A toy importer sells to retail chains that reopen the price every year. It wants a small talking robot with a panda's head for children from six. The toy records speech and repeats it, plays sounds, answers a touch on the head and lights its eyes in several colours. Children pose it by hand, and it must keep the pose. Shoppers pick it up before they buy, so it should feel solid and must not topple under its large head. It is used indoors and kept dry.

The chains supply the charging lead. It has a USB micro-B plug, 6.85 x 1.8 mm, with a moulded grip of up to 10.6 x 8.5 mm. An adult may open the toy with a screwdriver; a child must not reach the battery.

| Need | Target or limit |
|---|---|
| Volume | 50,000 a year |
| Price | 8 euros ex works in the first year, then 3% less each year |
| Size standing, arms down | at most 140 high, 95 wide, 60 mm deep |
| Mass | 120 to 200 g |
| Standing | upright on a 10° slope |
| Holding a pose | each joint slips at no less than 3 times the torque that weight puts on it |
| Poses | head and arms turn full circle; elbows bend through 50°; legs stride 15° each way with soles flat |
| Abuse, for seconds | 70 N pull on head, hand or foot; 0.34 N m twist on arm and foot joints |
| Play time | 0.9 h of unbroken sound with eyes lit, at 0.8 W |
| Charging | from any 5 V USB supply, with the lead above |
| Battery | reached only with a tool |

## Design

**What the brief asks of the body**

Three needs pull against each other. The head must hold speaker, battery and boards, so it is large and high. The toy must still stand on a 10° slope. It must also weigh at least 120 g at a price that allows little metal.

The abuse loads are hardest on the thin sections. A twist of 0.34 N m is far above any friction that a child can overcome comfortably, so the joints slip first and then need solid stops. The neck, the shoulder swing and the wrist turn without a stop.

**Where the weight goes**

I estimate head 38 g at 100 mm height, torso 45 g at 56, arms 13 g at 55, legs 3 g at 30 and boots 46 g at 12. The centre of mass is then 7,680 / 145 = 53 mm up. The heel lies 15.9 mm behind the pivot, so the toy tips backward at about atan(15.9 / 53) = 17°, less a little for the weight behind the face.

| Choice | Option | Result |
|---|---|---|
| Boots | ABS, same walls | 46 g falls to about 7 g; the toy weighs 106 g, too little, and its centre of mass rises to 68 mm |
| | **Zinc, 1 mm wall** | 145 g in all |
| Head | Zinc | about six times the weight of ABS, at the top, and it screens a touch sensor |
| | **ABS, 1.6 mm wall** | light, and a foil under the crown senses through it |
| Battery | In the torso | lowers the centre of mass by 4.5 g x 44 mm / 145 g = 1.4 mm, but wires cross the neck and limit its turn |
| | **In the head** | no wire crosses any joint |
| Friction | Plastic on plastic, set by screws | changes with each turn of the screw and as the plastic creeps |
| | **O-rings at a fixed squeeze** | 15 cheap bought parts; screws are driven home |

The price decides where cast metal goes: only in torso and boots.

**Joints that hold by rubber**

Most rings have a 1.5 mm cord squeezed by 0.3 mm. An error of 0.05 mm changes that squeeze by a sixth; it could remove a hard plastic fit altogether. The hips carry more, so their squeeze is 0.35 mm. The wrists use a 1 mm cord squeezed by 0.2.

An arm asks 6.7 g x 9.81 x 20 mm = 1.3 mN m at the shoulder. The other figures are estimates, to be tested:

| Joint | Weight asks, mN m | Slips at, mN m | Range |
|---|---|---|---|
| Neck | 3 | 29 to 34 | full turn, 10° lean |
| Shoulder swing | 1.3 | 24 | full turn |
| Shoulder lift | 1.3 | 25 | 30° |
| Elbow | 1.3 | 25 | 60° |
| Wrist | 0.1 | 15 | full turn |
| Hip | 9 | 42 | 25° fore and aft, 15° outward |
| Boot pivot | 14 | 63 | 20° each way |

At lift and elbow, a spigot on one shell half passes through the joint's eye and bottoms in the other half. The screw can be fully tightened without changing the ring's squeeze. The boot's 4.4 mm pivot spigot works in the same way.

The front halves of the arms carry these spigots. In ABS they would yield from about 40 N on the hand, and 70 N is 70 / 40 = 1.75 times that. They are therefore glass-filled nylon, which bears about 100 MPa when moist against 40 for ABS, or 2.5 times as much. The margin of 2.5 / 1.75 = 1.4 must also cover the load that these stiffer fronts take over from the ABS rears.

**Metal torso shells round a plastic bearing**

Seats cast straight into zinc would have to be kept free of paint. Instead, two acetal halves inside the castings carry all five joints. The halves are identical, so one tool makes both. The castings are 1.2 mm thick, and one M2 x 6 screw closes them.

**Legs**

The visible stems are 4 mm thick. A 70 N pull along one gives 70 / 12.6 = 5.6 MPa. Bending is the hard case, so the leg link is glass-filled nylon. A lug under its drum meets two posts in the boot. At 0.34 N m the post pushes with 340 / 9.0 = 38 N, which gives 38 x 1.7 / 2.6 = 25 MPa at the lug's root.

**Filling the head**

From the back come the speaker, main board, folded leads, cell, foam pad, eye board, diffuser and mask. This stack fits a head 27.2 mm deep behind the seam and 23 mm in front.

The play time needs 0.8 W x 0.9 h = 0.72 Wh. A protected 3.7 V, 200 mAh pouch holds 0.74 Wh. A screwed cover walls it in. The USB recess is 12 x 9.4 mm at its floor, and two of the board's three screws flank the socket to take the push of the plug.

**Pieces and processes**

At 50,000 a year, moulds and dies pay for themselves. Every shell opens toward its seam. Most moulded features have 0.8° of draft, and most cast ones 2°.

| Pieces | Material | Process |
|---|---|---|
| Torso halves, boot halves | zinc, painted | die casting |
| Head shells, rear arm halves, caps, discs, mask, button, slider, clamp, cell cover | ABS | injection moulding |
| Torso liner, neck post, elbow links | acetal | injection moulding |
| Shoulder studs, leg links, front arm halves | PA6-GF30 | injection moulding |
| Eye diffuser | milky PC | injection moulding |
| Hands | PVC | injection moulding |
| Boards | FR4 | etched and reflowed |
| Cell pad | foam | die cutting |

Bought parts are the cell, 20 mm speaker, microphone, touch foil, USB socket, two switches, three keyed plugs with their sockets, 15 O-rings and 22 screws.

**Fifteen leads, all in the head**

Three leads run from the cell, seven from the eye board and two from the speaker to keyed plugs on the main board. Three short ones join microphone and foil to the eye board. The cell and face leads are about 80 mm long, so that the back of the head can lie open while they are plugged in. Their slack folds behind the cell.

**Assembly and service**

1. Close each forearm round its hand, disc and elbow link. Then close each upper arm round link and stud, and cement the cap to the ABS rear half.
2. Close each boot round its leg link.
3. Lay liner, neck post, legs and arms in the front torso. Add the second liner half and the rear torso, and drive the screw.
4. Build up the face. Clamp it to the neck ball and lay in the side discs.
5. Fit button, speaker and board in the rear shell, connect the plugs, close the head and drive four screws.

Taking out the same four screws opens the head for repair. The cell lies behind two more.

**Check against the brief**

| Target | Verdict |
|---|---|
| 50,000 a year | moulding and die casting suit it; not shown until cycle times, cavities and assembly time are worked out |
| Price | not costed: parts, tools and labour have to be added up against 8 euros, and 7.76 the year after; served by cast metal only in torso and boots, one tool for both liner halves, studs and links common to left and right, and bought rings |
| Size | met: 125 of 140 high (129 with the head leaned over), 85 of 95 wide, about 52 of 60 mm deep |
| Mass | met: 145 g against 120 to 200, estimated |
| 10° slope | about 15° estimated; to be tested |
| Holding a pose | lowest ratio 63 / 14 = 4.5 against 3, estimated; to be tested, also with aged rings, which may lose a third of their grip at most |
| Poses | met: elbow 60° for 50°, hip 25° and boot 20° for 15°, no stop at neck or shoulder swing; the arm must be lifted for its full circle and for the elbow's whole bend |
| 70 N on the head | neck stem at 3.6 MPa along the neck, its seats to be tested; missed across the head, where a pull at mid-height, 25 mm above the stem's root, makes the acetal yield from about 65 x 12.3 / 25 = 32 N. The stem needs 5 x (70 / 32)^(1/3) = 6.5 mm, with a larger ball and socket |
| 70 N on a hand | missed on estimate: leg link yields from about 40 N, liner from about 60 N; the arm fronts from about 40 x 2.5 = 100 N, less what they take over from the rears, to be tested |
| 70 N on a foot | stem at 5.6 MPa along the leg, its seats to be tested; missed across the boot, where the stem takes some 25 to 40 N with the hip on its stop |
| 0.34 N m twist | boot lug at 25 MPa; lift and elbow to be tested |
| Play time | 0.74 / 0.8 = 0.92 h on a new cell's full rated charge; to be tested. A loss of 3% uses up the margin, so a larger cell and cover are needed |
| Charging | met: draws 0.15 A of a USB 2.0 port's 0.5 A, with 0.45 mm or more of room beside each flat side of the largest grip |
| Battery | met: behind four head screws and two in the cover |
| Speech, sounds, touch, coloured eyes | microphone, speaker, foil and eye board are drawn; chips, lights and software aren't, and have to be designed |

I chose the thin stems and slim arms for the toy's proportions, but on these estimates a 70 N pull can snap a leg and leave a child with a sharp stump. Leg stems, neck stem and torso liner must be made strong enough for 70 N before the toy is sold. At the hip a thicker stem alone won't do. To take 70 N across the boot instead of 25 it needs 4 x (70 / 25)^(1/3) = 5.6 mm, and the liner's wider slot would then cut into the hip ring's seat at full stride. Ball, ring, liner and thigh have to be worked out together, and samples of legs, neck, arms and liner must then show whether brief pulls leave damage. The model doesn't have this stronger hip or neck yet.

design.py (build123d, millimetres) builds the pieces and their assembly, and ends with product, the parts list, where each made piece names the folder of its shop programs. Its other words: bodies: what moves as one, the first standing still; joins: how the copies of a body hold; joints: a tree, each at 0 in the pose drawn; holds_by: the pair that keeps a setting, or hand, or load; stops: copies that meet at the end of a range; cables: drawn only; order: each copy with the way it comes from, and how far; show: about six seconds of the product at work; yearly: how many are made in a year; spec: the ratings, loads, sizes and flows of such a product; turn: leaves its place by turning; drives: what moves each axis. Part 1 of 2:

FILE: design.py
"""A hand-posed talking panda robot. It faces +y, and its right hand is at +x."""

import math
from bisect import bisect
from functools import cache
from itertools import accumulate

from build123d import *


REAR, FRONT = -1, 1  # the two sides of a seam; each shell's seam is its own plane y = 0
RIGHT, LEFT = 1, -1
DOME = "dome"

# Moulding, casting and fits
draft, least_draft, zinc_draft, skin_draft = 0.8, 0.6, 2, 1.5
shut_draft = 4  # where the halves of a tool shut on each other
vestige = 0.5  # the room that a gate's stub needs
play, press, lead_in, rib = 0.1, 0.03, 0.4, 0.9
ring_cord, ring_squeeze, ring_groove = 1.5, 0.3, 2  # O-rings of NBR 70, fitted dry, are the friction springs of all joints
neck_ring, eye_ring, pivot_ring, hip_ring, hip_squeeze = 2, 3.5, 5, 6.5, 0.35  # their bores, and the hips' harder squeeze
wrist_ring, wrist_cord, wrist_squeeze = 5, 1, 0.2
take_up = 0.3  # the air that keeps a switch free
line_width, line_depth = 0.5, 0.3
small_screw, small_pilot, small_clear, small_well, small_boss = 1.7, 1.35, 1.9, 3.8, 3.6
large_screw, large_pilot, large_clear, large_well, large_boss = 2, 1.6, 2.2, 4.1, 4.2
short_screw, long_screw, deep_screw = 6, 8, 14
zinc_pilot = 1.9  # at its mouth, and 1.8 at the tip of a thread-rolling M2 screw (DIN 7500)
well_wall, well_floor, boss_step = 1.1, 1.3, 0.3

stoop, head_lean, toe_out = 3, 5, 2
arm_swing = {RIGHT: 0, LEFT: -7}
arm_lift = {RIGHT: 13, LEFT: 15}
wrist_turn = {RIGHT: 60, LEFT: 328}

# Skeleton: heights above the soles, and half distances across
knee_z, hip_z, shoulder_z, neck_z = 21, 38.6, 67.3, 81.6
hip_x, shoulder_x = 13, 26.2
elbow_x, upper_arm_length = 0.3, 17.5
elbow_bend = 29  # at its straightest
wrist_x, wrist_drop = 2.6, 8

# Travel of the joints from their middle or lowest setting
neck_tilt, neck_turn = 10, 180  # no wire passes the neck, so the head turns all round
lift_low, lift_travel = 13, 30
elbow_travel = 60
hip_pitch, hip_out, hip_in, hip_toe_in, hip_toe_out = 25, 15, 1, 53, 57
knee_travel = 20

# Head, from the centre of the neck ball
head_wall = 1.6
head_bottom, head_waist, head_top = -5.6, 17, 43.6
head_half_width = 28.3
head_depth = {REAR: 27.2, FRONT: 23}
cheek_fullness, chin_fullness, crown_fullness, head_fullness = 2.35, 2.55, 2.2, 2.3
lip_height, lip_land = 0.8, 1
ear_x, ear_z, ear_radius, ear_slope, ear_root, ear_blend = 23.5, 35.1, 8.6, 42, 7, 1.2
head_screws = [(s * x, z) for x, z in ((11, 31), (14.8, 2.3)) for s in (1, -1)]
disc_x, disc_z, disc_droop = 28.2, 13.2, 9
disc_base, disc_rim, disc_flange, disc_depth = 19.4, 16.6, 21.4, 4
disc_rib_z, disc_rib_pitch = 14, 8  # two ribs in each shell back the disc, even about the middle of its flange
disc_land, disc_relief = 2.3, 0.3  # the flange lies on a flat land, and the ribs fall away from it for draft
usb_z, usb_size, usb_height = 34.2, (8, 2.9), 6.5  # USB micro-B, for a plug of 6.85 x 1.8
usb_recess, usb_corner, usb_floor = (12, 9.4), 1.9, 19.8  # takes the largest overmould of the Micro-USB standard, 10.6 x 8.5
button_z, button_d, button_face, button_slope, button_seat, button_travel = 24.5, 7.3, 27.3, 13, 21.8, 0.25
button_flange = (9.7, 6)  # its top edge keys the sloping button under the socket's wall
slider_x, slider_z, slider_window, slider_travel, slider_face, slider_slope, slider_seat = 14.8, 15.8, (4.6, 7), 2, 25.4, 14, 18.6
slider_groove_pitch, lever_size = 1, 1.5
sound_z, sound_pitch, sound_width, sound_lengths = 8.8, 4.5, 1.7, (10, 13, 10)
panel_x, panel_bulge, side_line_width = 11.6, 1.7, 0.9
speaker_z, speaker_d, speaker_thick, speaker_seat = 9.6, 20, 3.2, 17.3
board_y, board_thick, eye_board_thick = -13.8, 1.6, 1
board_half, board_low, board_high, tongue_half, tongue_top = 20, 6.2, 27.2, 7.4, 37.2
board_screws = [(5.1, 30.3), (-5.1, 30.3), (-17.2, 9)]  # two take the push of the charging plug
board_pins, board_pin_d, board_pin_reach = [(17.3, 24.5), (-17.3, 24.5)], 2, 9  # they guide the board before slider and socket meet their windows
switch_height, tact_height = 3.5, 5
plugs = {"cell": (3, -11.4, 23.5, 90), "speaker": (2, -10.6, 9.4, 0), "face": (7, 9.9, 16.9, 90)}  # JST SH: poles, x, z, turn
plug_height, fold_y, fold_x = 6.25, (0.7, -3.7), 18  # the leads' slack lies folded in two layers behind the cell
speaker_loop_y, speaker_pad_z = -8.7, 2.8  # the speaker's leads loop behind the neck clamp, so that their plug lifts clear of its socket
face_boss, boss_relief = 4, 7.5  # the screws pass the first part of a long boss freely, so that its core pin steps down
neck_ball, neck_stem, neck_socket, neck_bore, ball_core = 8, 5, 9.6, 6.9, 3.6
clamp_thick, clamp_wall, clamp_low, clamp_screws = 3, 1.2, -3.3, [(8.6, 0), (-8.6, 0)]
neck_foot, neck_foot_z = (8.8, 7, 2.6), 70
eye_x, eye_z, eye_patch, eye_slant, eye_d = 11.5, 17.5, (14, 18), 25, 8
nose_z, nose_size, mouth_z, mouth_half = 9.4, (7, 4.4), 4.2, 5.5
mask_y, mask_wall, mask_proud = 13, 1.1, 0.4
eye_screws = [(0, 15), (0, 22.6)]
eye_board_size, diffuser_size, eye_board_z, eye_lens_z = (40, 13.6), (33.6, 12), 18.8, 18.5
eye_pads_x, eye_lead_pitch, harness_pitch, harness_stagger = 18.2, 3, 1.7, 0.6
cell_z, cell_size, pad_size, pad_corner, pad_squeeze = 17, (25, 20, 5), (24, 13, 4), 1, 0.8
cover_wall, cover_ear, cover_rim = 1.2, 1.8, 8.4
cover_room, cover_corner, cover_fillet = (0.6, 0.3), 0.8, 0.6  # at the pouch's ends it keeps the fillet clear of their edges
cover_screws = [(s * 18.6, cell_z + s * 10.8) for s in (1, -1)]
mic_z, mic_d, mic_length, mic_seat, mic_hole = 32, 7, 3.5, 15, 1.5
foil_size, foil_y, foil_thick = (16, 8), 6.5, 0.1

# Torso, from the soles. Rows: z, x from, x to, depth from the seam, fullness
zinc_wall, liner_wall = 1.2, 0.9
liner_fillet, liner_roof_blend = 0.5, 6  # at the roots of its ribs, and round its flat roof
gate_notch = 3.6  # across the notches that clear the gates of liner and neck post
torso_rows = [(z, -w, w, d, n) for z, w, d, n in (
    (36.9, 6, 3.5, 2.3), (37.9, 11, 7.8, 2.3), (40.5, 15.6, 11.8, 2.3), (44.5, 18.7, 14.2, 2.3), (50, 20.3, 15.2, 2.3), (55, 20.3, 15.3, 2.3),
    (61, 19, 14.8, 2.4), (67, 17.3, 13.7, 2.7), (71.5, 16.6, 12.3, 2.8), (74, 15.4, 10.2, 2.7), (74.9, 13, 7.4, 2.6))]
thigh_radius, thigh_drop, thigh_rise = 6.9, 5.4, 8
leg_stem = 4
hip_seat = hip_ring + 2 * (ring_cord - hip_squeeze)
hip_ball = hip_seat - 2 * play
torso_screw_z, torso_well = 57.6, 5
tail_z, tail_y, tail_radius = 42.6, 15.4, 4
waist_window = [(8.6, 56.8), (15.3, 60.4), (23, 61.6), (23, 54)]
shoulder_blade = [(4.4, 58.2), (8.2, 57.3), (14.8, 61), (6.6, 69.6), (4.4, 67)]
chest_plate = [(1, 62.5), (10, 61.5), (14, 65.5), (12, 70), (1, 68)]
belly_z, belly_d = 49, 15
back_vent = [(6.4, 55.4), (12.4, 53), (12.2, 49.8), (6.2, 52.8)]
nape = [(0, 68), (3.6, 73.6), (-3.6, 73.6)]
spine_plate, spine_z = (7, 11), 55.6
spine_dimples, dimple_size = (62, 65), (5.6, 2)
relief = 0.5
stud_d, stud_flange, stud_flange_x, stud_flange_thick, stud_length, stud_ring_x = 6, 8.4, 11.8, 1.5, 18.1, 10
stud_seat = pivot_ring + 2 * (ring_cord - ring_squeeze)

# Upper arm, from the lift axis
arm_wall = 1.2
upper_arm_rows = [(-9.2, -4.9, 6.4, 5.9, 2.6), (-8.5, -6, 7.4, 6.9, 2.6), (-6.5, -7, 8, 7.5, 2.6), (-3, -7.5, 8.3, 7.8, 2.6), (0, -7.7, 8.2, 7.9, 2.6),
                  (3, -7.5, 7.7, 7.7, 2.6), (5.5, -6.4, 6.3, 6.6, 2.5), (7.4, -4.3, 4, 4.7, 2.4), (8.4, -1.9, 1.4, 2, 2.2)]
arm_room = 6.5
cap_radius, cap_top, cap_edge, cap_foot, cap_notch = 7.8, 8.2, -1.7, -0.9, 4.5
cap_oval_x, cap_oval = 5.2, (1.6, 7.6)
band_line_z = -5.2
eye_outer, eye_thick, eye_pocket, spigot_d, spigot_socket, pivot_well_floor, gusset = 8.6, 4.4, 6.9, 3.4, 0.8, 4.2, 1
spigot_end = eye_thick / 2 + play + spigot_socket
pivot_boss_d = {REAR: 6.6, FRONT: 4.6}
well_chamfer = 0.6
link_d, link_collar = 10, 3.4
tongue_size, tongue_head = (5.6, 4), (8, 4.4, 2.6)
link_pegs, link_peg_d, link_peg_length, link_peg_z = (2.3, -2.3), 1.8, 2.2, -6.5
peg_slot, peg_room = 0.4, 0.8  # how much longer than wide the second peg's slot is, and the room under each peg

# Forearm, from the elbow axis; hand, from the wrist face
forearm_rows = [(-wrist_drop, -7, 12.2, 9.6, 2), (-4.5, -7.3, 12, 9.6, 2), (0, -7, 11, 9.1, 2), (3, -6.3, 9.8, 8.2, 2), (6, -4.6, 7.6, 6.4, 2), (8, -2, 5, 4, 2), (8.7, 0, 3.2, 2, 2)]
forearm_rim = 5.3  # along the link
knob_x, knob_z, knob_slope, knob_d, knob_flange, knob_depth, mound_d = 12.2, 0.6, 14, 8.4, 9.8, 2.4, 13.4
ring_x, ring_d = 2.7, 4.2
wrist_floor, peg_d, peg_flange, peg_height = 1.8, wrist_ring, 8.2, 3.4
wrist_seat = peg_d + 2 * (wrist_cord - wrist_squeeze)
cuff_radius, cuff_height = 9.4, 3.8
finger_circle, finger_pitch, finger_d, finger_length, thumb_angle, thumb_length = 6.5, 47, 5.2, 9.2, 186, 7.8
knuckle, knuckle_step = 2.2, 0.2  # the crease behind each fingertip

# Boot and leg link, with x toward the toe; from the sole under the pivot
boot_rows = [(0, -15.9, 19, 8.6, 8), (1, -16.6, 19.7, 8.9, 8), (4, -16.9, 20, 9.1, 8), (7.5, -16.6, 18.8, 9, 7), (10.3, -15.5, 17.7, 8.8, 6.5), (13.2, -12.9, 16.6, 8.4, 6.5),
             (20.4, -10, 13.9, 7.5, 6), (25, -8, 12, 6.5, 5), (28, -6.5, 10, 5.2, 4), (29.3, -5, 8.2, 3.4, 4)]
boot_wall = 1
boot_barrel, toe_fullness = 0.27, 4  # how much narrower heel and toe are than the middle, and how round the toe is
collar_z, shin_x = 20.4, 6.4
drum_radius, drum_width, cheek_half = 7.3, 7.4, 7.1
drum_room = 2 * drum_radius + 0.6
knee_spigot, knee_well_floor, knee_lug, knee_lug_radius, knee_ring_room = 4.4, 4.8, 2, 9.2, ring_cord - ring_squeeze
boot_screw_z = 6
heel_tab, heel_tab_half = [(-16.4, 0.6), (-17.5, 3), (-17.4, 7.4), (-16.2, 8.4), (-15.4, 8.4), (-15.4, 0.6)], 4.4
boot_slots, boot_slot_slope = [(9.6, 16.2, 4.6, 1.5), (13.2, 11.6, 3, 1.4)], 76
toe_mark = (17.2, 4.2, 3, 1.4)
leg_collar, leg_collar_top = 6.3, 9.4


def sin(degrees):
    return math.sin(math.radians(degrees))


def cos(degrees):
    return math.cos(math.radians(degrees))


def tan(degrees):
    return math.tan(math.radians(degrees))


def polar(radius, degrees):
    return radius * cos(degrees), radius * sin(degrees)


def full_circle(degrees, fullness):
    """A point of the unit circle at fullness 2, and of nearly a square at 8."""
    return polar((abs(cos(degrees)) ** fullness + abs(sin(degrees)) ** fullness) ** (-1 / fullness), degrees)


# Sculpted bodies

def faired(rows, steps=16):
    """Many rows, on curves that pass through the given ones and never overshoot them."""
    runs = [math.hypot(b[0] - a[0], max(abs(v - u) for u, v in zip(a[1:4], b[1:4]))) for a, b in zip(rows, rows[1:])]
    rates = [[(v - u) / h for u, v in zip(a, b)] for a, b, h in zip(rows, rows[1:], runs)]
    slopes = [rates[0], *([2 * p * q / (p + q) if p * q > 0 else 0 for p, q in zip(a, b)] for a, b in zip(rates, rates[1:])), rates[-1]]
    return [tuple((1 + 2 * t) * (1 - t) ** 2 * a + t * (1 - t) ** 2 * h * p + t * t * (3 - 2 * t) * b + t * t * (t - 1) * h * q
                  for a, b, p, q in zip(rows[k], rows[k + 1], slopes[k], slopes[k + 1]))
            for k, h in enumerate(runs) for t in (i / steps for i in range(steps))] + [rows[-1]]


def read(keys, values, key):
    k = min(max(bisect(keys, key), 1), len(keys) - 1)
    t = (key - keys[k - 1]) / (keys[k] - keys[k - 1])
    return tuple(a + (b - a) * t for a, b in zip(values[k - 1], values[k]))


def spaced(points, count):
    """So many points at even steps along a dense line of them."""
    run = [0, *accumulate(math.dist(a[:4], b[:4]) for a, b in zip(points, points[1:]))]
    return [read(run, points, run[-1] * k / (count - 1)) for k in range(count)]


def shrunk(rows, inset):
    """The rows of the surface that lies that far inside."""
    profiles = []
    for column, inward in ((1, 1), (2, -1), (3, -1)):
        line = []
        for before, row, after in zip([rows[0], *rows], rows, [*rows[1:], rows[-1]]):
            rise, shift = after[0] - before[0], after[column] - before[column]
            step = inward * inset / math.hypot(rise, shift)
            if not line or row[0] - shift * step > line[-1][0]:
                line.append((row[0] - shift * step, row[column] + rise * step, row[4]))
        profiles.append(line)
    low, high = max(rows[0][0] + inset, *(p[0][0] for p in profiles)), min(rows[-1][0] - inset, *(p[-1][0] for p in profiles))
    keys = [[point[0] for point in p] for p in profiles]
    found = [[read(k, p, low + (high - low) * (1 - cos(turn)) / 2) for k, p in zip(keys, profiles)] for turn in range(181)]
    return [(a[0], a[1], b[1], c[1], c[2]) for a, b, c in found]


def sculpted(rows, side, inset=0, lean=skin_draft, barrel=0, nose=None):
    """Half of a smooth body, on one side of its seam, lofted through rows along z and drafted all round."""
    rows = faired(rows)
    rows = spaced(shrunk(rows, inset) if inset else rows, 22)
    middle, half_height, past, wires = (rows[0][0] + rows[-1][0]) / 2, (rows[-1][0] - rows[0][0]) / 2, 0.3, []
    for z, x0, x1, depth, fullness in rows:
        fine = []
        for turn in range(181):
            across, out = full_circle(turn, nose if nose and turn < 90 else fullness)
            y = (depth + past) * out * (1 - barrel * across ** 2) - past
            fine.append(((x0 + x1) / 2 + across * ((x1 - x0) / 2 - y * tan(lean)), side * y, z - y * tan(lean) * (z - middle) / half_height))
        points = [Vector(p) for p in spaced(fine, 21)]
        step = (points[1] - points[0]).length
        ways = [(Vector(fine[b]) - Vector(fine[a])).normalized() * step for a, b in ((0, 1), (-2, -1))]
        wires.append(Wire([Edge.make_spline(points, ways, parameters=list(range(21)), scale=False), Edge.make_line(points[-1], points[0])]))
    return (Solid.make_loft(wires) & one_side(side)).solid()


@cache
def head_skin(side, inset=0):
    rows = []
    for turn in range(-84, 85, 8):
        fullness, sideways, height = (crown_fullness, crown_fullness, head_top - head_waist) if turn > 0 else (chin_fullness, cheek_fullness, head_waist - head_bottom)
        out, up = full_circle(turn, fullness)
        half = head_half_width * (1 - abs(up) ** sideways) ** (1 / sideways)
        rows.append((head_waist + height * up, -half, half, head_depth[side] * out, head_fullness))
    return sculpted(rows, side, inset)


@cache
def torso_skin(side, inset=0):
    return sculpted(torso_rows, side, inset, lean=zinc_draft)


@cache
def upper_arm_skin(side, inset=0):
    return sculpted(upper_arm_rows, side, inset)


@cache
def forearm_skin(side, inset=0):
    return sculpted(forearm_rows, side, inset)


@cache
def boot_skin(side, inset=0):
    return sculpted(boot_rows, side, inset, barrel=boot_barrel, nose=toe_fullness)


# Drafted features along the pull. Depths are counted from the seam, toward that side

def one_side(side):
    return Solid.make_box(400, 100, 400, Plane((-200, min(side, 0) * 100, -200)))


def pin(x, z, d, side, start, end, taper=draft):
    """A round feature, d across at start, that narrows toward end (widens, if taper is negative)."""
    length = abs(end - start)
    way = Plane((x, side * start, z), x_dir=(0.6, 0, 0.8), z_dir=(0, side * (end - start), 0))
    return Solid.make_cone(d / 2, d / 2 - length * tan(taper), length, way) if taper else Solid.make_cylinder(d / 2, length, way)


def pad(outline, side, start, end, taper=draft):
    """The same for any outline in x and z."""
    near = outline.face().outer_wire()
    far = near.offset_2d(-abs(end - start) * tan(taper), kind=Kind.INTERSECTION) if taper else near
    return Solid.make_loft([Plane.XZ.offset(-side * start) * near, Plane.XZ.offset(-side * end) * far], ruled=True)


def polygon(corners, flip=1):
    return Face(Wire.make_polygon([(flip * x, z) for x, z in corners]))


def oblong(x, z, width, height, radius=0, turn=0):
    with BuildSketch() as outline:
        with Locations(Location((x, z), turn)):
            if not radius:
                Rectangle(width, height)
            elif 2 * radius < min(width, height):
                RectangleRounded(width, height, radius)
            else:
                SlotOverall(width, height)
    return outline.sketch


def stroke(*points, width=line_width):
    """The outline of a panel line: straight through two points, an arc through three."""
    if len(points) == 2:
        (x0, z0), (x1, z1) = points
        return oblong((x0 + x1) / 2, (z0 + z1) / 2, math.dist(*points), width, turn=math.degrees(math.atan2(z1 - z0, x1 - x0)))
    with BuildSketch() as outline:
        with BuildLine(mode=Mode.PRIVATE):
            path = ThreePointArc(*points)
        SlotArc(path.edge(), width)
    return outline.sketch


def ring_line(x, z, d, side, depth):
    return pin(x, z, d + line_width, side, 1, depth, -draft) - pin(x, z, d - line_width, side, 0.5, depth + 1)


def turned(corners, at=Plane.XY):
    """A body of revolution about the plane's normal. Corners: radius, height, and how the line gets there: an arc's radius, or DOME for a sphere."""
    with BuildPart() as body:
        with BuildSketch(Plane.XZ):
            with BuildLine():
                for (r0, z0, *_), (r1, z1, *arc) in zip(corners, [*corners[1:], corners[0]]):
                    if arc == [DOME]:
                        centre = (r0 ** 2 - r1 ** 2 + z0 ** 2 - z1 ** 2) / (2 * (z0 - z1))
                        arc = [math.copysign(math.hypot(r0, z0 - centre), z0 - z1)]
                    RadiusArc((r0, z0), (r1, z1), *arc) if arc else Line((r0, z0), (r1, z1))
            make_face()
        revolve()
    return at * body.part.solid()


def radial(x, z, slope, side=REAR, y=0):
    """A plane whose normal lies along the seam, at that slope above +x."""
    return Plane((x, y, z), x_dir=(0, -side, 0), z_dir=(cos(slope), 0, sin(slope)))


def rod(d, start, end, at):
    return Solid.make_cylinder(d / 2, end - start, at.offset(start))


def ball(d, x=0, z=0, side=REAR):
    return Solid.make_sphere(d / 2, radial(x, z, 90, side))


def finger_shape(radius, root, at, flare=0):
    """A dome on the plane's origin, with a shank behind it."""
    return turned([(0, -root), (radius * cos(flare) + (root + radius * sin(flare)) * tan(flare), -root), polar(radius, flare), (0, radius, -radius)], at)


def less(body, cutters):
    for cutter in cutters:
        body = body - cutter
    return body


def screw_well(x, z, side, depth, floor=well_floor, d=large_well, clear=large_clear, taper=draft):
    return [pin(x, z, d, side, floor, depth, -taper), pin(x, z, clear, side, -3, floor, -taper)]


def well_mouth(side, skin_depth):
    """The chamfer round an arm's screw well."""
    return pin(0, 0, small_well, side, skin_depth - well_chamfer, skin_depth + 1, -45)


def ring_groove_cut(bore, at):
    """A ring's groove round a shaft or ball, with drafted flanks."""
    half, flare = ring_groove / 2, 3 * tan(2)
    return turned([(bore / 2, -half), (bore / 2 + 3, -half - flare), (bore / 2 + 3, half + flare), (bore / 2, half)], at)


def ball_hollow(z, radius, length=10):
    """Cores a ball from above."""
    return Solid.make_cone(ball_core / 2, ball_core / 2 + length * tan(1), length, radial(0, z - radius / 3, 90))


def gate_flat(radius, back):
    """A drafted flat on a disc's flange, which keeps the gate's stub clear of the groove."""
    return Plane((radius - vestige, 0, back), x_dir=(0, 1, 0), z_dir=(cos(draft), 0, sin(draft))) * Solid.make_box(radius * 2, 3, 2, Plane((-radius, -1, 0)))


def mirrored(piece, plane):
    with BuildPart() as other:
        mirror(piece, about=plane)
    return other.part


# Head

def ear_plane(s, side):
    return radial(s * ear_x, ear_z, 90 - s * (90 - ear_slope), side, -side * 0.2)


def ears(side, inset=0):
    return [finger_shape(ear_radius - inset, ear_root + inset, ear_plane(s, side)) & one_side(side) for s in (1, -1)]


def head_outside(side):
    with BuildPart() as outside:
        add([head_skin(side), *ears(side)])
        roots = [e for e in outside.edges() if side * e.center().Y > ear_radius / 2 and abs(e.center().X) > ear_x / 2]
        fillet(roots, ear_blend)
    return outside.part


def head_lip(outer, inner, height, gap):
    """The rear shell's tongue, or the front shell's rebate for it."""
    rims = [head_skin(REAR, inset).faces().sort_by(Axis.Y)[-1].outer_wire() for inset in (outer, inner)]
    gaps = [room for s in (1, -1) for room in (rod(gap, -ear_root - 3, 0, ear_plane(s, FRONT)), rod(gap + 14, -12, 4, disc_plane(s)))]
    return less(Solid.extrude(Face(rims[0], rims[1:]), (0, height, 0)), gaps)


def disc_plane(s, side=REAR):
    return radial(s * disc_x, disc_z, 90 - s * (90 + disc_droop), side)


def neck_opening(side):
    mouth = neck_stem / 2 / cos(neck_tilt)
    return turned([(0, 0), (0, -8), (mouth + 8 * tan(neck_tilt), -8), (mouth, 0)], radial(0, 0, 90, side))


def head_seats(side):
    """What is cut from the seam's side: the neck's opening, and the grooves that trap the side discs."""
    rim, floor = disc_flange / 2 + play, -disc_depth - 1 - play
    groove = [(0, floor - disc_relief), (rim - disc_land, floor), (rim, floor), (rim, -disc_depth + play),
              (disc_base / 2 + play, -disc_depth + play), (disc_base / 2 + play, 3), (0, 3)]
    seats = [neck_opening(side), *(turned(groove, disc_plane(s, side)) for s in (1, -1))]
    if side == REAR:
        seats += [pad(oblong(s * (disc_x + 0.5), disc_z, 9, 1.6, turn=-s * disc_droop), side, 0, disc_base / 2 + 0.9) for s in (1, -1)]
    return seats


def head_ribs(side):
    """Ribs behind the side discs, and webs that tie the lower bosses to the wall."""
    webs = [pad(oblong(x * 1.1, z - 3, 2.4 if side == REAR else rib, 5, turn=x * 1.8), side, 0, 20, -least_draft) for x, z in head_screws[2:]]
    return webs + [pad(oblong(s * 26, disc_rib_z + rise, 9.5 - rise / 3, 1), side, 0, 24, -draft) for s in (1, -1) for rise in (disc_rib_pitch / 2, -disc_rib_pitch / 2)]


def head_room(side):
    return head_skin(side, head_wall).fuse(*ears(side, head_wall))


def rear_head_windows():
    """What is cut from outside: screw wells, socket, button, slider and sound slots."""
    windows = [cut for x, z in head_screws for cut in screw_well(x, z, REAR, 28)]
    windows += [pad(oblong(0, usb_z, *usb_recess, usb_corner), REAR, usb_floor, 26, -draft),
                pad(oblong(0, usb_z, usb_size[0] + 0.3, usb_size[1] + 0.3, 0.6), REAR, 17, 21, -draft),
                pin(0, button_z, button_d + 0.3, REAR, button_seat - 2, 29, -draft),
                pad(oblong(slider_x, slider_z, *slider_window), REAR, slider_seat - 1, 28, -draft)]
    return windows + [pad(oblong(0, sound_z + (k - 1) * sound_pitch, length, sound_width, 1), REAR, 19.5, 29, -draft) for k, length in enumerate(sound_lengths)]


def window_lead_ins():
    """Chamfers inside the windows that socket and slider enter, and the button's way past the speaker's ring. All open toward the seam, so that the core draws."""
    usb_mouth = oblong(0, usb_z, *(size + 0.3 + 2 * lead_in for size in usb_size))
    slider_mouth = oblong(slider_x, slider_z, *(size + 2 * lead_in for size in slider_window))
    usb_seat = usb_floor - well_wall
    return [pad(usb_mouth, REAR, usb_seat, usb_seat + 2 * lead_in, 40) + pad(usb_mouth, REAR, usb_seat, usb_seat - head_wall, -draft),
            pad(slider_mouth, REAR, slider_seat, slider_seat + 2 * lead_in, 40), pin(0, button_z, button_d + lead_in, REAR, button_seat, -board_y, -draft)]


def board_guides():
    """Pointed pins, each with a rib for the board to lie on."""
    tip, top = -board_y - board_pin_reach, board_pin_d - play - 2 * (board_pin_reach - 1) * tan(draft)
    return [part for x, z in board_pins for part in (pin(x, z, top, REAR, tip + 1, tip, 25), pin(x, z, top, REAR, tip + 1, 28, -draft),
                                                     pad(oblong(x, z, 4.4, rib), REAR, -board_y, 28, -least_draft))]


def head_lines():
    """Panel lines, each with the depth behind the seam at which it starts."""
    (_, top), _, (_, low), _ = head_screws
    lines = [(stroke((1.4 - panel_x, top - 0.4), (panel_x - 1.4, top - 0.4)), 15)]
    for s in (1, -1):
        lines += [(stroke((s * panel_x, top + 1), (s * (panel_x + 0.4), head_top)), -1),
                  (stroke((s * panel_x, top - 1), (s * (panel_x + panel_bulge), head_waist - 1), (s * (panel_x - 1.6), low - 5)), 6),
                  (stroke((s * 19.5, disc_z - 0.6), (s * 29, disc_z - 0.6), width=side_line_width), 6)]
    return lines


@cache
def rear_head_room():
    with BuildPart() as room:
        add(head_room(REAR))
        bosses = [pin(x, z, large_well + 2 * well_wall, REAR, 0, 28, -draft) for x, z in head_screws]
        bosses += [pin(x, z, small_boss, REAR, -board_y, 28, -draft) for x, z in board_screws]
        bosses += [pad(oblong(x * 1.45, z, 2.4, 2.4), REAR, 0.4 - board_y, 28, -draft) for x, z in board_screws[:2]]  # they tie the socket's bosses to the wells
        bosses += [pad(oblong(0, usb_z, usb_recess[0] + 2.2, usb_recess[1] + 2.2, usb_corner + 1), REAR, usb_floor - well_wall, 26, -draft),
                   pin(0, button_z, button_d + 2.3, REAR, button_seat, 28, -draft),
                   pad(oblong(slider_x, slider_z, slider_window[0] + 2.2, slider_window[1] + 2.2, 1), REAR, slider_seat, 28, -draft)]
        speaker_ring = turned([(speaker_d / 2 + 2 * play, 1.5), (speaker_d / 2 + 1.2, 1.5), (speaker_d / 2 + 1.45, -11), (speaker_d / 2 - 0.75, -11), (speaker_d / 2 - 0.5, 0), (speaker_d / 2 + 1.5 * play, 0)],
                              Plane((0, -speaker_seat, speaker_z), x_dir=(0.6, 0, 0.8), z_dir=(0, 1, 0)))
        add([*bosses, speaker_ring, *head_ribs(REAR), *board_guides()], mode=Mode.SUBTRACT)
    return room.part


@cache
def make_rear_head_shell():
    with BuildPart() as shell:
        add(head_outside(REAR))
        add([pad(line, REAR, start, 29, -draft) - head_skin(REAR, line_depth) for line, start in head_lines()], mode=Mode.SUBTRACT)
        add(rear_head_room(), mode=Mode.SUBTRACT)
        add(head_lip(lip_land + 1.5 * play, head_wall, lip_height, 2 * ear_radius - 1))
        add(rear_head_windows(), mode=Mode.SUBTRACT)
        add([*head_seats(REAR), *window_lead_ins()], mode=Mode.SUBTRACT)
        add([pin(x, z, small_pilot, REAR, -board_y, short_screw - board_y - board_thick + 0.7) for x, z in board_screws], mode=Mode.SUBTRACT)
        add([pin(x, z, face_boss + 2 * play, REAR, 0, boss_step) for x, z in head_screws], mode=Mode.SUBTRACT)
    return shell.part


def face_shapes(grow=0):
    """The two eye patches and the nose, as lofts along y that narrow toward the face."""
    shapes = [(s * eye_x, eye_z, eye_patch, s * eye_slant) for s in (1, -1)] + [(0, nose_z, nose_size, 0)]
    return [Solid.make_loft([Plane.XZ.offset(-y) * Location((x, z), turn) * Wire.make_ellipse(w / 2 + grow - less_by, h / 2 + grow - less_by)
                             for y, less_by in ((mask_y - 2, 0), (mask_y + 14, 16 * tan(skin_draft)))], ruled=True) for x, z, (w, h), turn in shapes]


def mouth_lines():
    return [stroke((0, mouth_z + 1), (s * mouth_half / 2, mouth_z - 0.4), (s * mouth_half, mouth_z + 0.8)) for s in (1, -1)]


def front_head_windows():
    return [pin(0, mic_z, mic_hole, FRONT, mic_seat - 1, 24, -draft)]


def front_head_seats():
    return [*head_seats(FRONT), ball(neck_ball, side=FRONT), *face_shapes(play)]


def tube(x, z, outer, inner, start, relief=0):
    """A boss behind the face. It is cored right down to the wall, so that the face doesn't sink over it."""
    return pin(x, z, outer, FRONT, start, 24, -draft) - pin(x, z, inner, FRONT, start + relief, 24, least_draft if inner < large_screw else 1)


@cache
def make_front_head_shell():
    long_bosses = [*((x, z, boss_relief) for x, z in head_screws), *((x, z, boss_relief + well_floor - clamp_thick) for x, z in clamp_screws)]
    with BuildPart() as room:
        add(head_room(FRONT))
        bosses = [tube(x, z, face_boss, large_pilot + play / 2, 0, relief) for x, z, relief in long_bosses]
        bosses += [tube(x, z, small_boss, small_pilot + play / 2, start) for screws, start in ((eye_screws, mask_y + mask_wall), (cover_screws, cover_rim)) for x, z in screws]
        bosses += [tube(0, 0, neck_socket, neck_bore, 0), tube(0, mic_z, mic_d + 2, mic_d - 1.2, mic_seat - 2.5) - pin(0, mic_z, mic_d + play, FRONT, mic_seat - 2.5, mic_seat)]
        ties = [pad(oblong(math.copysign(neck_socket / 2 + 0.8, x), z, 3.2, rib), FRONT, 0, 24, -least_draft) for x, z in clamp_screws]
        add([*bosses, *ties, *head_ribs(FRONT)], mode=Mode.SUBTRACT)
    with BuildPart() as shell:
        add(head_outside(FRONT))
        add([pad(line, FRONT, 18, 24, -draft) - head_skin(FRONT, line_depth) for line in mouth_lines()], mode=Mode.SUBTRACT)
        add(room.part, mode=Mode.SUBTRACT)
        add(head_lip(lip_land, head_wall + 0.4, lip_height + play, 2 * ear_radius - 1.6), mode=Mode.SUBTRACT)
        add([*front_head_windows(), *front_head_seats()], mode=Mode.SUBTRACT)
        add([pin(x, z, face_boss - play, REAR, 0, boss_step) for x, z in head_screws])
        add([pin(x, z, large_clear + play / 2, FRONT, -boss_step, relief + play) for x, z, relief in long_bosses], mode=Mode.SUBTRACT)
    return shell.part


@cache
def make_side_disc():
    base, rim, flange, back = disc_base / 2, disc_rim / 2, disc_flange / 2, -disc_depth - 1
    with BuildPart() as disc:
        add(turned([(0, -0.7), (6.8, -1.7, DOME), (base - 1.3, -2), (base - 1.2, back), (flange, back), (flange - 0.02, -disc_depth), (base, -disc_depth), (base - 0.05, -1.2),
                    (rim, 0), (rim - 0.9, 0), (rim - 1, -0.6), (6.8, -0.6), (6.7, -0.1), (3.3, 0.6, DOME), (3.2, 0.3), (2.9, 0.3), (2.8, 0.7), (0, 0.9, DOME)]))
        with BuildSketch(Plane.XY.offset(-disc_depth)):  # the nub that keys it
            with Locations((-base, 0)):
                Rectangle(1.6, 1.2)
        extrude(amount=disc_depth - 0.9, taper=1)
        with BuildSketch(Plane.XY.offset(-0.3)):
            with Locations((0, 6.2), (0, -6.2)):
                Rectangle(0.9, 2)
        extrude(amount=1.5, mode=Mode.SUBTRACT)
        add(gate_flat(flange, back), mode=Mode.SUBTRACT)
    return disc.part


@cache
def make_button():
    """It rests on the switch's plunger, with air between its flange and the shell."""
    front = button_seat - take_up
    with BuildPart() as button:
        add(pin(0, 0, button_d, REAR, front - 1, button_face + 2))
        split(bisect_by=Plane((0, -button_face, 0), z_dir=(0, cos(button_slope), -sin(button_slope))))
        fillet(button.faces().sort_by(Axis.Y)[0].edges(), 0.5)
        add(pad(oblong(0, (button_d - button_flange[1]) / 2 + play, *button_flange, 1), REAR, front - 1, front))
        add(pin(0, 0, button_d - 2.2, REAR, front - 1, button_face - 1.8, 1), mode=Mode.SUBTRACT)
        add(pin(0, 0, 2, REAR, tact_height - board_y, button_face - 1.5, -draft))  # the stem that presses the switch
    return button.part


@cache
def make_slider():
    width, height = slider_window[0] - 0.4, slider_window[1] - slider_travel - 0.8  # the switch, not the window, ends its travel
    face = Plane((0, -slider_face, 0), x_dir=(cos(slider_slope), sin(slider_slope), 0), z_dir=(sin(slider_slope), -cos(slider_slope), 0))
    with BuildPart() as slider:
        add(pad(oblong(0, 0, width + 2, slider_window[1] + slider_travel + 0.6), REAR, slider_seat - 1.1, slider_seat - play))
        add(pad(oblong(0, 0, width, height), REAR, slider_seat - play, slider_face + 1))
        split(bisect_by=face, keep=Keep.BOTTOM)
        with BuildSketch(face):
            with GridLocations(0, slider_groove_pitch, 1, 3):
                Rectangle(width + 1, line_width)
        extrude(amount=-0.3, taper=20, mode=Mode.SUBTRACT)
        add(pad(oblong(0, 0, lever_size, lever_size), REAR, slider_seat - 1.1, slider_face - 1.6, least_draft), mode=Mode.SUBTRACT)  # it is pressed onto the switch's lever
        add(pad(oblong(0, 0, lever_size + 2 * lead_in, lever_size + 2 * lead_in), REAR, slider_seat - 1.1, slider_seat - 0.5, 40), mode=Mode.SUBTRACT)
    return slider.part


def eye_windows(grow=0):
    return [pin(s * eye_x, eye_lens_z, eye_d + 2 * grow, FRONT, mask_y - 2, 26) for s in (1, -1)]


def eye_screw_holes(back):
    return [pin(x, z, small_clear, FRONT, back - 1, back + 2) for x, z in eye_screws]


@cache
def make_face_mask():
    # Eye patches and nose on one plate that keeps the light in
    with BuildPart() as mask:
        for shape, hollow in zip(face_shapes(), face_shapes(-mask_wall)):
            add((shape & head_skin(FRONT, -mask_proud)) - (hollow & head_skin(FRONT, mask_wall - mask_proud)))
        split(bisect_by=Plane.XZ.offset(-mask_y), keep=Keep.BOTTOM)
        add(less(pad(oblong(0, 16.6, 39, 20.8, 7), FRONT, mask_y, mask_y + mask_wall), face_shapes(-mask_wall / 2)))
        add(eye_windows(play), mode=Mode.SUBTRACT)
        add(eye_screw_holes(mask_y), mode=Mode.SUBTRACT)
    return mask.part


@cache
def make_eye_diffuser():
    with BuildPart() as diffuser:
        for lens, hollow in zip(eye_windows(), eye_windows(-mask_wall)):
            add((lens & head_skin(FRONT, -2 * mask_proud)) - (hollow & head_skin(FRONT, line_depth)))
        split(bisect_by=Plane.XZ.offset(-(mask_y - mask_wall)), keep=Keep.BOTTOM)
        add(less(pad(oblong(0, eye_board_z, *diffuser_size, 4), FRONT, mask_y - mask_wall, mask_y), eye_windows(-mask_wall / 2)))
        add(eye_screw_holes(mask_y - mask_wall), mode=Mode.SUBTRACT)
    return diffuser.part


@cache
def make_neck_post():
    foot = neck_foot_z - neck_z
    with BuildPart() as post:
        add(ball(neck_ball))
        add(rod(neck_stem, foot + 1, 0, radial(0, 0, 90)))
        for side in (REAR, FRONT):
            add(pad(oblong(0, foot + neck_foot[2] / 2, neck_foot[0], neck_foot[2], liner_fillet + play), side, 0, neck_foot[1] / 2))
        add(ball_hollow(0, neck_ball / 2), mode=Mode.SUBTRACT)
    return post.part


neck_ring_y = math.sqrt((neck_ball / 2 + ring_cord / 2 - ring_squeeze) ** 2 - ((neck_ring + ring_cord) / 2) ** 2)


def clamp_seats():
    """The ball's cup, and in its floor the pocket that grips the ring."""
    return [ball(neck_ball + 2 * play), neck_opening(REAR), pin(0, 0, neck_ring + 2 * ring_cord, REAR, 0, neck_ring_y + ring_cord / 2, least_draft),
            *(pin(x, z, large_clear, REAR, 0, clamp_thick + 1) for x, z in clamp_screws)]


@cache
def make_neck_clamp():
    # It is screwed down hard on its bosses; its ring then presses the ball into the socket of the front shell
    wide, narrow, back = neck_ball / 2 + clamp_wall, neck_ring / 2 + ring_cord + clamp_wall, neck_ring_y + ring_cord / 2 + clamp_wall
    with BuildPart() as clamp:
        add(turned([(0, 0), (wide, 0), (wide - play, clamp_thick - 0.4), (narrow, back - clamp_wall), (narrow - play, back), (0, back)], Plane((0, 0, 0), x_dir=(0, 0, -1), z_dir=(0, -1, 0))))
        add(pad(oblong(0, clamp_low + 6, 2 * wide + 2, 12), REAR, 0, back), mode=Mode.INTERSECT)
        add(pad(oblong(0, 0, 2 * clamp_screws[0][0] + 5, 5, 2.5), REAR, 0, clamp_thick))
        add(clamp_seats(), mode=Mode.SUBTRACT)
    return clamp.part


eye_board_y = mask_y - mask_wall - eye_board_thick
cell_y = eye_board_y - pad_size[2] + pad_squeeze - cell_size[2]


def cover_tray(grow=0):
    """The room for the pouch with its rounded floor, or the outside that lies one wall beyond it."""
    width, height = (size + 2 * (room + grow) for size, room in zip(cell_size, cover_room))
    with BuildPart() as tray:
        with BuildSketch(Plane.XZ.offset(grow - cell_y)):
            with Locations((0, cell_z)):
                RectangleRounded(width, height, cover_corner + grow)
        extrude(amount=cell_y - grow - cover_rim, taper=-1)
        fillet(tray.faces().sort_by(Axis.Y)[0].edges(), cover_fillet + grow)
    return tray.part


def cell_pocket():
    """Room for the pouch, and the notch for its leads."""
    return [cover_tray(), pad(oblong(-cell_size[0] / 2 - cover_room[0] - 0.5, plugs["cell"][2], 3, 4.5), FRONT, cell_y + cover_fillet + play, cover_rim, -shut_draft)]


def cover_holes():
    return [pin(x, z, small_clear, FRONT, cover_rim, cover_rim - cover_ear - 1, -draft) for x, z in cover_screws]


@cache
def make_cell_cover():
    # It walls the pouch in, shields it from the main board and holds it against its foam pad
    with BuildPart() as cover:
        add(cover_tray(cover_wall))
        for x, z in cover_screws:
            root = (math.copysign(cell_size[0] / 2 - 1, x), cell_z + math.copysign(cell_size[1] / 2 - 2, x))
            ear = oblong((x + root[0]) / 2, (z + root[1]) / 2, math.dist((x, z), root) + 4.6, 4.6, 2.3, math.degrees(math.atan2(z - root[1], x - root[0])))
            add(pad(ear, FRONT, cover_rim, cover_rim - cover_ear, 1))
        add([*cell_pocket(), *cover_holes()], mode=Mode.SUBTRACT)
    return cover.part


# Boards and electric parts. A board's x is the head's -x, and its y the head's z

@cache
def make_main_board():
    with BuildPart() as board:
        with BuildSketch():
            Polygon((-board_half, board_low), (board_half, board_low), (board_half, board_high), (tongue_half, board_high), (tongue_half, tongue_top),
                    (-tongue_half, tongue_top), (-tongue_half, board_high), (-board_half, board_high), align=None)
            fillet(vertices(), 1)
            with Locations(*[(-x, z) for x, z in board_screws]):
                Circle(small_clear / 2, mode=Mode.SUBTRACT)
            with Locations(*[(-x, z) for x, z in board_pins]):
                Circle(board_pin_d / 2, mode=Mode.SUBTRACT)
        extrude(amount=board_thick)
    return board.part


@cache
def make_eye_board():
    with BuildPart() as board:
        with BuildSketch():
            with Locations((0, eye_board_z)):
                RectangleRounded(*eye_board_size, 1)
            with Locations(*eye_screws):
                Circle(small_clear / 2, mode=Mode.SUBTRACT)
        extrude(amount=eye_board_thick)
    return board.part


def harness_pad(pole):
    """Where each core of the face plug is soldered through the eye board: the head's x and z."""
    return eye_pads_x + harness_stagger * (1 if pole % 2 else -1), eye_board_z + (pole - (plugs["face"][0] - 1) / 2) * harness_pitch


def sensor_pad(k):
    """The same for the leads of foil and microphone."""
    return -eye_pads_x, eye_board_z + (k - 1) * eye_lead_pitch


@cache
def make_cell_pad():
    # It also covers the heads of the eye board's screws
    with BuildPart() as foam:
        with BuildSketch():
            with Locations((0, eye_board_z)):
                RectangleRounded(*pad_size[:2], pad_corner)
        extrude(amount=pad_size[2])
    return foam.part


def make_cell():
    with BuildPart() as cell:
        Box(*cell_size, align=(Align.CENTER, Align.CENTER, Align.MIN))
        fillet(cell.edges().filter_by(Axis.X), 1)
    return cell.part


def make_speaker():
    with BuildPart() as speaker:
        add(turned([(0, 0.6), (speaker_d / 2 - 1, 0.3), (speaker_d / 2 - 1, 0), (speaker_d / 2, 0), (speaker_d / 2, 1.8), (6, 2.2), (6, speaker_thick), (0, speaker_thick)]))
    return speaker.part


def make_microphone():
    with BuildPart() as microphone:
        Cylinder(mic_d / 2, mic_length, align=(Align.CENTER, Align.CENTER, Align.MAX))
        Hole(1.5, 0.5)
    return microphone.part


def make_touch_foil():
    with BuildPart() as foil:
        with Locations((0, foil_y, head_top)):
            Box(*foil_size, 12)
        add(head_skin(FRONT, head_wall), mode=Mode.INTERSECT)
        add(Pos(0, 0, -foil_thick) * head_skin(FRONT, head_wall), mode=Mode.SUBTRACT)
    return foil.part


def make_usb_socket():
    with BuildPart() as socket:
        with BuildSketch():
            RectangleRounded(*usb_size, 0.8)
        extrude(amount=usb_height)
        with BuildSketch(Plane.XY.offset(usb_height)):
            RectangleRounded(6.9, 1.85, 0.5)  # USB micro-B
            with Locations((0, 0.3)):
                Rectangle(5, 0.6, mode=Mode.SUBTRACT)
        extrude(amount=-3.5, mode=Mode.SUBTRACT)
    return socket.part


def make_tact_switch():
    with BuildPart() as body:
        Box(6, 6, switch_height, align=(Align.CENTER, Align.CENTER, Align.MIN))
        with Locations((0, 0, switch_height)):
            Hole(1.8, 1 + button_travel)
    return body.part


def make_tact_plunger():
    with BuildPart() as plunger:
        with BuildSketch(Plane.XY.offset(switch_height - 1)):
            Circle(1.75)
        extrude(amount=tact_height - switch_height + 1)
    return plunger.part


def make_slide_switch():
    with BuildPart() as body:
        Box(3.9, 8.6, switch_height, align=(Align.CENTER, Align.CENTER, Align.MIN))
        with BuildSketch(Plane.XY.offset(switch_height)):
            Rectangle(lever_size + play, lever_size + slider_travel)
        extrude(amount=-2, mode=Mode.SUBTRACT)
    return body.part


def make_switch_lever():
    with BuildPart() as lever:
        with BuildSketch(Plane.XY.offset(switch_height - 2)):
            Rectangle(lever_size, lever_size)
        extrude(amount=6)
    return lever.part


def make_wire_socket(poles):
    with BuildPart() as socket:
        Box(poles + 2, 2.9, 4.25, align=(Align.CENTER, Align.CENTER, Align.MIN))  # JST SH, top entry
        with BuildSketch(Plane.XY.offset(4.25)):
            Rectangle(poles + 1, 2)
        extrude(amount=-3, mode=Mode.SUBTRACT)
    return socket.part


def make_wire_plug(poles):
    with BuildPart() as plug:
        with BuildSketch(Plane.XY.offset(1.25)):
            Rectangle(poles + 1.04, 2.04)  # its friction lock
        extrude(amount=3)
        with BuildSketch(Plane.XY.offset(4.25)):
            Rectangle(poles + 2, 2.8)
        extrude(amount=plug_height - 4.25)
    return plug.part


def make_ring(bore, cord=ring_cord):
    with BuildPart() as ring:
        Torus((bore + cord) / 2, cord / 2)
    return ring.part


def make_screw(d, length, pointed=True):
    tip, run_in = (0.1 * d, 0.8 * d) if pointed else (0.4 * d, 0.4 * d)
    with BuildPart() as screw:
        add(turned([(0, -length), (tip, -length), (d / 2, run_in - length), (d / 2, 0), (0.95 * d, 0), (0.95 * d, 0.48 * d), (0.65 * d, 0.83 * d, -0.6 * d), (0, 0.83 * d)]))
        with BuildSketch(Plane.XY.offset(0.83 * d)):
            Rectangle(1.1 * d, 0.25 * d)
            Rectangle(0.25 * d, 1.1 * d)
        extrude(amount=-0.5 * d, mode=Mode.SUBTRACT)
    return screw.part


# Torso

def thighs(side, inset=0):
    radius = thigh_radius - inset
    profile = [(0, -thigh_drop), (math.sqrt(radius ** 2 - (thigh_drop - 0.15) ** 2), 0.15 - thigh_drop)] if not inset else [(0, -radius)]
    profile += [(*polar(radius, 8), -radius), (radius - 1.2, thigh_rise), (0, thigh_rise)]
    return [turned(profile, radial(s * hip_x, hip_z, 90, side, -side * 0.25)) & one_side(side) for s in (1, -1)]


def tail(inset=0):
    return finger_shape(tail_radius - inset, 7 + inset, Plane((0, -tail_y, tail_z), x_dir=(0.6, 0, 0.8), z_dir=(0, -1, 0)), zinc_draft)  # no neck


def hip_slots(side, grow=0, taper=0):
    """The room that each leg's stem sweeps. In the liner its walls are the hip's stops; in the castings they stand clear, and widen toward the seam."""
    def outline(s, drop):
        outer, inner, end = (leg_stem / 2 / cos(angle) + drop * tan(angle) + grow for angle in (hip_out, hip_in, hip_pitch))
        flare = 2 * end * tan(taper)
        return Wire.make_polygon([(s * (hip_x + x), side * y, hip_z - drop) for x, y in ((outer, end), (-inner, end), (-inner - flare, -end), (outer + flare, -end))])
    return [Solid.make_loft([outline(s, drop) for drop in (0.5, 8)], ruled=True) for s in (1, -1)]


def waist_windows(side):
    return [pad(polygon(waist_window, s), side, 0, 18, -1) for s in (1, -1)]


def torso_screw_well():
    return screw_well(0, torso_screw_z, REAR, 18, d=torso_well - 0.7, taper=1.5)


def torso_seats(side):
    return [*hip_slots(side, play, shut_draft), rod(neck_stem + 0.4, 70, 76, radial(0, 0, 90, side)), *(rod(stud_d + 0.4, 15, 19, radial(0, shoulder_z, slope, side)) for slope in (0, 180))]


def torso_room(side):
    return torso_skin(side, zinc_wall).fuse(*thighs(side, zinc_wall))


def gate_relief(side):
    """A hollow under the casting's roof, for the stub of the liner's gate."""
    top = torso_rows[-1][0] - zinc_wall - play + vestige
    return pin(side * stud_ring_x, top - gate_notch, 2 * gate_notch, side, 0, gate_notch / 2, zinc_draft)


@cache
def make_rear_torso():
    plates = [polygon(shoulder_blade, 1), polygon(shoulder_blade, -1), polygon(nape), oblong(0, spine_z, *spine_plate, 3)]
    dents = [polygon(back_vent, 1), polygon(back_vent, -1), *(oblong(0, z, *dimple_size, 1) for z in spine_dimples)]
    with BuildPart() as casting:
        add(torso_skin(REAR))
        for outline in plates:
            add(pad(outline, REAR, 17, 3, -zinc_draft) & torso_skin(REAR, -relief))
        for outline in dents:
            add(pad(outline, REAR, 10, 17, -zinc_draft) - torso_skin(REAR, line_depth), mode=Mode.SUBTRACT)
        add([*thighs(REAR), tail()])
        add(torso_room(REAR) + tail(zinc_wall) - pin(0, torso_screw_z, torso_well + 1.5, REAR, 0, 16, -1.5), mode=Mode.SUBTRACT)
        for cutter in (*waist_windows(REAR), *torso_screw_well(), *torso_seats(REAR), gate_relief(REAR), pin(0, torso_screw_z, large_boss + 2 * play, REAR, 0, boss_step, zinc_draft)):
            add(cutter, mode=Mode.SUBTRACT)
    return casting.part


@cache
def make_front_torso():
    with BuildPart() as casting:
        add(torso_skin(FRONT))
        for plate in (*(pad(polygon(chest_plate, s), FRONT, 17, 3, -zinc_draft) for s in (1, -1)), pin(0, belly_z, belly_d, FRONT, 17, 3, -zinc_draft)):
            add(plate & torso_skin(FRONT, -relief))
        add(thighs(FRONT))
        add(torso_room(FRONT) - pin(0, torso_screw_z, large_boss, FRONT, 0, 16, -1.5), mode=Mode.SUBTRACT)
        for cutter in (*waist_windows(FRONT), *torso_seats(FRONT), gate_relief(FRONT)):
            add(cutter, mode=Mode.SUBTRACT)
        add(pin(0, torso_screw_z, large_boss - play, REAR, 0, boss_step, zinc_draft))
        add(pin(0, torso_screw_z, zinc_pilot, FRONT, -boss_step, short_screw - well_floor + 0.6, least_draft), mode=Mode.SUBTRACT)
    return casting.part


def liner_windows():
    return [pin(0, torso_screw_z, torso_well + 2.7, REAR, 10, 17, -draft)]


def liner_seats():
    """Running seats for hips and shoulders, and the neck post's. Each ring's seat flares at the seam, to press it in as the halves close."""
    seats = [rod(neck_stem, 71, 76, radial(0, 0, 90)), rod(gate_notch, -2, 0.5, radial(0, neck_foot_z, 90))]  # the second clears the post's gate
    for s, slope in ((1, 0), (-1, 180)):
        seats += [ball(hip_seat, s * hip_x, hip_z), pin(s * hip_x, hip_z, hip_seat + 2 * hip_squeeze, REAR, 0, 1.5, 30),
                  rod(stud_d + 2 * play, stud_flange_x, 20, radial(0, shoulder_z, slope)), rod(stud_seat, 7.5, stud_flange_x + 0.5, radial(0, shoulder_z, slope)),
                  pad(oblong(s * stud_ring_x, shoulder_z, 5, stud_seat + 2 * ring_squeeze), REAR, 0, 1.2, 25)]
    return seats


def creases(body):
    """The sharp edges of a body that lies behind the seam, but for those in the seam."""
    def sharp(edge):
        normals = [face.normal_at(edge @ 0.5) for face in body.faces() if any(edge.is_same(e) for e in face.edges())]
        return normals[0].get_angle(normals[-1]) > 25
    return [edge for edge in body.edges() if (edge @ 0.5).Y < -play and sharp(edge)]

def liner_room():
    """The hollow between the liner's ribs, and the pocket for the neck post's foot. All rib roots are rounded."""
    with BuildPart() as hollow:
        add(torso_skin(REAR, zinc_wall + play + liner_wall))
        fillet(hollow.edges().filter_by(lambda e: (e @ 0.5).Y < -1).sort_by(Axis.Z)[-1], liner_roof_blend)
    with BuildPart() as pocket:
        add(hollow.part)
        add(pad(oblong(0, neck_foot_z + 3, neck_foot[0] + 2 * play, 6 + play), REAR, 0, 14), mode=Mode.INTERSECT)
        fillet(creases(pocket.part), liner_fillet)
    with BuildPart() as room:
        add(hollow.part)
        for s in (1, -1):
            add(pin(s * hip_x, hip_z, hip_seat + 2, REAR, 0, 14, -draft), mode=Mode.SUBTRACT)
            add(pad(oblong(s * (stud_flange_x + stud_flange_thick + play + 3), shoulder_z + 1.5, 6, stud_flange + 4, liner_fillet), REAR, 0, 14, -draft), mode=Mode.SUBTRACT)
            add(pad(oblong(s * stud_ring_x, shoulder_z + 1.5, 2 * (stud_flange_x - play - stud_ring_x), stud_flange + 5, liner_fillet), REAR, 0, 14, -draft), mode=Mode.SUBTRACT)
        add(pad(oblong(0, neck_foot_z + 2, neck_foot[0] + 2.4, 6.4, 1.6), REAR, 0, 14, -draft), mode=Mode.SUBTRACT)
        fillet(creases(room.part), liner_fillet)
    return [room.part, pocket.part]


@cache
def make_torso_liner():
    """One of two like halves inside the castings. It seats hips, shoulders and neck, and shows at the waist."""
    with BuildPart() as liner:
        add(torso_skin(REAR, zinc_wall + play))
        for s in (1, -1):
            add(pad(polygon(waist_window, s), REAR, 0, 18) & torso_skin(REAR, relief))
            add(pad(oblong(s * (stud_flange_x + 1), shoulder_z, 3, 5, 1), REAR, 0, 14) & torso_skin(REAR, zinc_wall))  # the casting presses the shoulder's seat shut here
            add(Pos(0, 0.25, 0) * ball(2 * (thigh_radius - zinc_wall), s * hip_x, hip_z) & one_side(REAR))
        for cutter in (*liner_room(), *liner_windows(), *hip_slots(REAR), *liner_seats()):
            add(cutter, mode=Mode.SUBTRACT)
    return liner.part


# Arms

def pivot_eye(side):
    return pin(0, 0, eye_outer, side, 0, eye_thick / 2, 1)


eye_ring_floor = eye_thick / 2 + play - ring_cord + ring_squeeze


def eye_hollows():
    """The eye's bore, and the pocket in its rear face. The ring in it presses the eye onto the front boss."""
    return [pin(0, 0, spigot_d + 2 * play, REAR, -3, 3, 0), pin(0, 0, eye_pocket, REAR, eye_ring_floor, 3, -draft)]


@cache
def make_shoulder_stud():
    inward, root = radial(0, 0, 180), pivot_boss_d[REAR] / 2 + 0.4
    flange, land = shoulder_x - stud_flange_x - play / 2, stud_seat / 2 - play
    with BuildPart() as stud:
        for side in (REAR, FRONT):
            add([pivot_eye(side), pad(oblong(-root, 0, 2, stud_d - 2 * play), side, 0, eye_thick / 2 - play)])
        add(turned([(0, root), (stud_d / 2, root), (stud_d / 2, flange), (land, flange), (land, stud_length - lead_in), (land - lead_in, stud_length), (0, stud_length)], inward))
        add(rod(stud_flange, shoulder_x - stud_flange_x - stud_flange_thick + play, flange, inward))
        add([*eye_hollows(), ring_groove_cut(pivot_ring, inward.offset(shoulder_x - stud_ring_x))], mode=Mode.SUBTRACT)
    return stud.part


def arm_hollow(side, grow=0):
    radius, floor = arm_room + grow, upper_arm_rows[0][0] + arm_wall - grow
    return turned([(0, floor), (radius - 1.6, floor + 0.15), (radius - 0.5, floor + 2), (radius, 0), (0, radius, -radius)], radial(0, 0, 90, side)) & one_side(side)


def cap_notch_outline(grow=0):
    return oblong(0, -3, 6 + cap_notch + 2 * grow, cap_notch + 2 * grow, cap_notch, 90)


def upper_arm_windows(side):
    """The opening for the cap, and the screw's well. The pivot's boss stays whole under the cap, and the front one also fills the cap's notch."""
    window = pad(polygon([(cap_edge - play, cap_foot), (11, cap_foot), (11, 11), (cap_edge - play, 11)]), side, 0, 10, -draft)
    window -= pin(0, 0, pivot_boss_d[side] - 1.5 * play, side, pivot_well_floor, -1, -draft)
    if side == FRONT:
        return [window - pad(cap_notch_outline(-0.2), side, 11, pivot_well_floor - 1, -draft)]
    return [window, *screw_well(0, 0, side, 10, pivot_well_floor, small_well, small_clear), well_mouth(side, upper_arm_rows[4][3])]


def upper_arm_seats(side):
    """The slot whose ends stop the lift, and the one that keys the elbow link."""
    low, high = 180 - lift_low, 180 - lift_low - lift_travel
    fan = polygon([(0, 0), polar(11, low), polar(11, high)])
    return [*(rod(stud_d, 4.5, 10, radial(0, 0, slope, side)) for slope in (low, high)), pad(fan, side, -0.5, stud_d / 2 + 0.2) - pin(0, 0, 9, side, -1, 5, 0),
            pad(oblong(elbow_x, upper_arm_rows[0][0], tongue_size[0] + 2 * play, 4), side, 0, tongue_size[1] / 2 + play)]


def pivot_boss(side):
    """The front one bears the eye, and the rear one squeezes the ring."""
    return pin(0, 0, pivot_boss_d[side], side, eye_thick / 2 + (play if side == REAR else 0), 11, -draft)


def pivot_gusset(side, start, slope):
    """A web from the boss to the wall."""
    return pad(oblong(*polar(6, slope), 12, gusset, turn=slope), side, start, 11, -draft)


def pivot_spigot():
    """It reaches through the eye and bottoms in the rear boss: the screw is driven home, and its torque doesn't change the ring's squeeze."""
    with BuildPart() as spigot:
        add(pin(0, 0, spigot_d, FRONT, eye_thick / 2, -spigot_end, least_draft))
        chamfer(spigot.faces().sort_by(Axis.Y)[0].edges(), 0.25)
    return spigot.part


def pivot_hole(side, skin_depth):
    """The screw's pilot in front, cored down to the wall; the spigot's socket behind."""
    if side == FRONT:
        return pin(0, 0, small_pilot + play, FRONT, -spigot_end, skin_depth - arm_wall - play, least_draft)
    return pin(0, 0, spigot_d + play, REAR, 0, spigot_end)


def link_peg(x, z, side):
    return pin(x, z, link_peg_d, side, tongue_head[1] / 2, tongue_head[1] / 2 + link_peg_length, least_draft)


def round_and_slot(side, d, end, taper):
    """A round feature at the outer peg, and one that is drawn out along the line of the pegs at the inner one."""
    outer, inner = (elbow_x + x for x in link_pegs)
    return [pin(outer, link_peg_z, d, side, tongue_head[1] / 2, end, taper), pad(oblong(inner, link_peg_z, d + peg_slot, d, d), side, tongue_head[1] / 2, end, taper)]


def peg_holes(side):
    """The hole locates the link. The slot grips its peg by the flanks only, and takes up the scatter of the pegs' distance."""
    return round_and_slot(side, link_peg_d - press, tongue_head[1] / 2 + link_peg_length + peg_room, least_draft)


@cache
def make_upper_arm(hand, side):
    if hand == LEFT:
        return mirrored(make_upper_arm(RIGHT, side), Plane.YZ)
    seats = round_and_slot(side, 2 * link_peg_d, 11, -draft)  # they clasp the elbow link's head
    gussets = [pivot_gusset(side, eye_thick / 2 + 2 * play, math.degrees(math.atan2(link_peg_z, elbow_x + x))) for x in link_pegs]
    with BuildPart() as half:
        add(upper_arm_skin(side))
        add(pad(stroke((3, band_line_z), (10, band_line_z)), side, -1, 9, -draft) - upper_arm_skin(side, line_depth / 2), mode=Mode.SUBTRACT)
        add(less(arm_hollow(side), [pivot_boss(side), *seats, *gussets]), mode=Mode.SUBTRACT)
        for cutter in (*upper_arm_windows(side), *upper_arm_seats(side)):
            add(cutter, mode=Mode.SUBTRACT)
        if side == FRONT:
            add(pivot_spigot())
        add([pivot_hole(side, upper_arm_rows[4][3]), *peg_holes(side)], mode=Mode.SUBTRACT)
    return half.part


def cap_dome(inset=0):
    centre = cap_top - cap_radius
    return finger_shape(cap_radius - inset, centre - cap_foot - 0.15, radial(0, centre, 90).rotated((0, 0, 90)), skin_draft)


def cap_hollow(radius):
    return turned([(0, -4), (radius + 4 * tan(1), -4), (radius, 0), (0, radius, -radius)], radial(0, 0, 90).rotated((0, 0, 90)))


def cap_side():
    """All that lies outboard of the cap's drafted edge."""
    return Solid.make_box(30, 30, 15, Plane((cap_edge, 0, 0), x_dir=(0, 1, 0), z_dir=(cos(draft), 0, -sin(draft)))).moved(Pos(-15 * sin(draft), -15, -15 * cos(draft)))
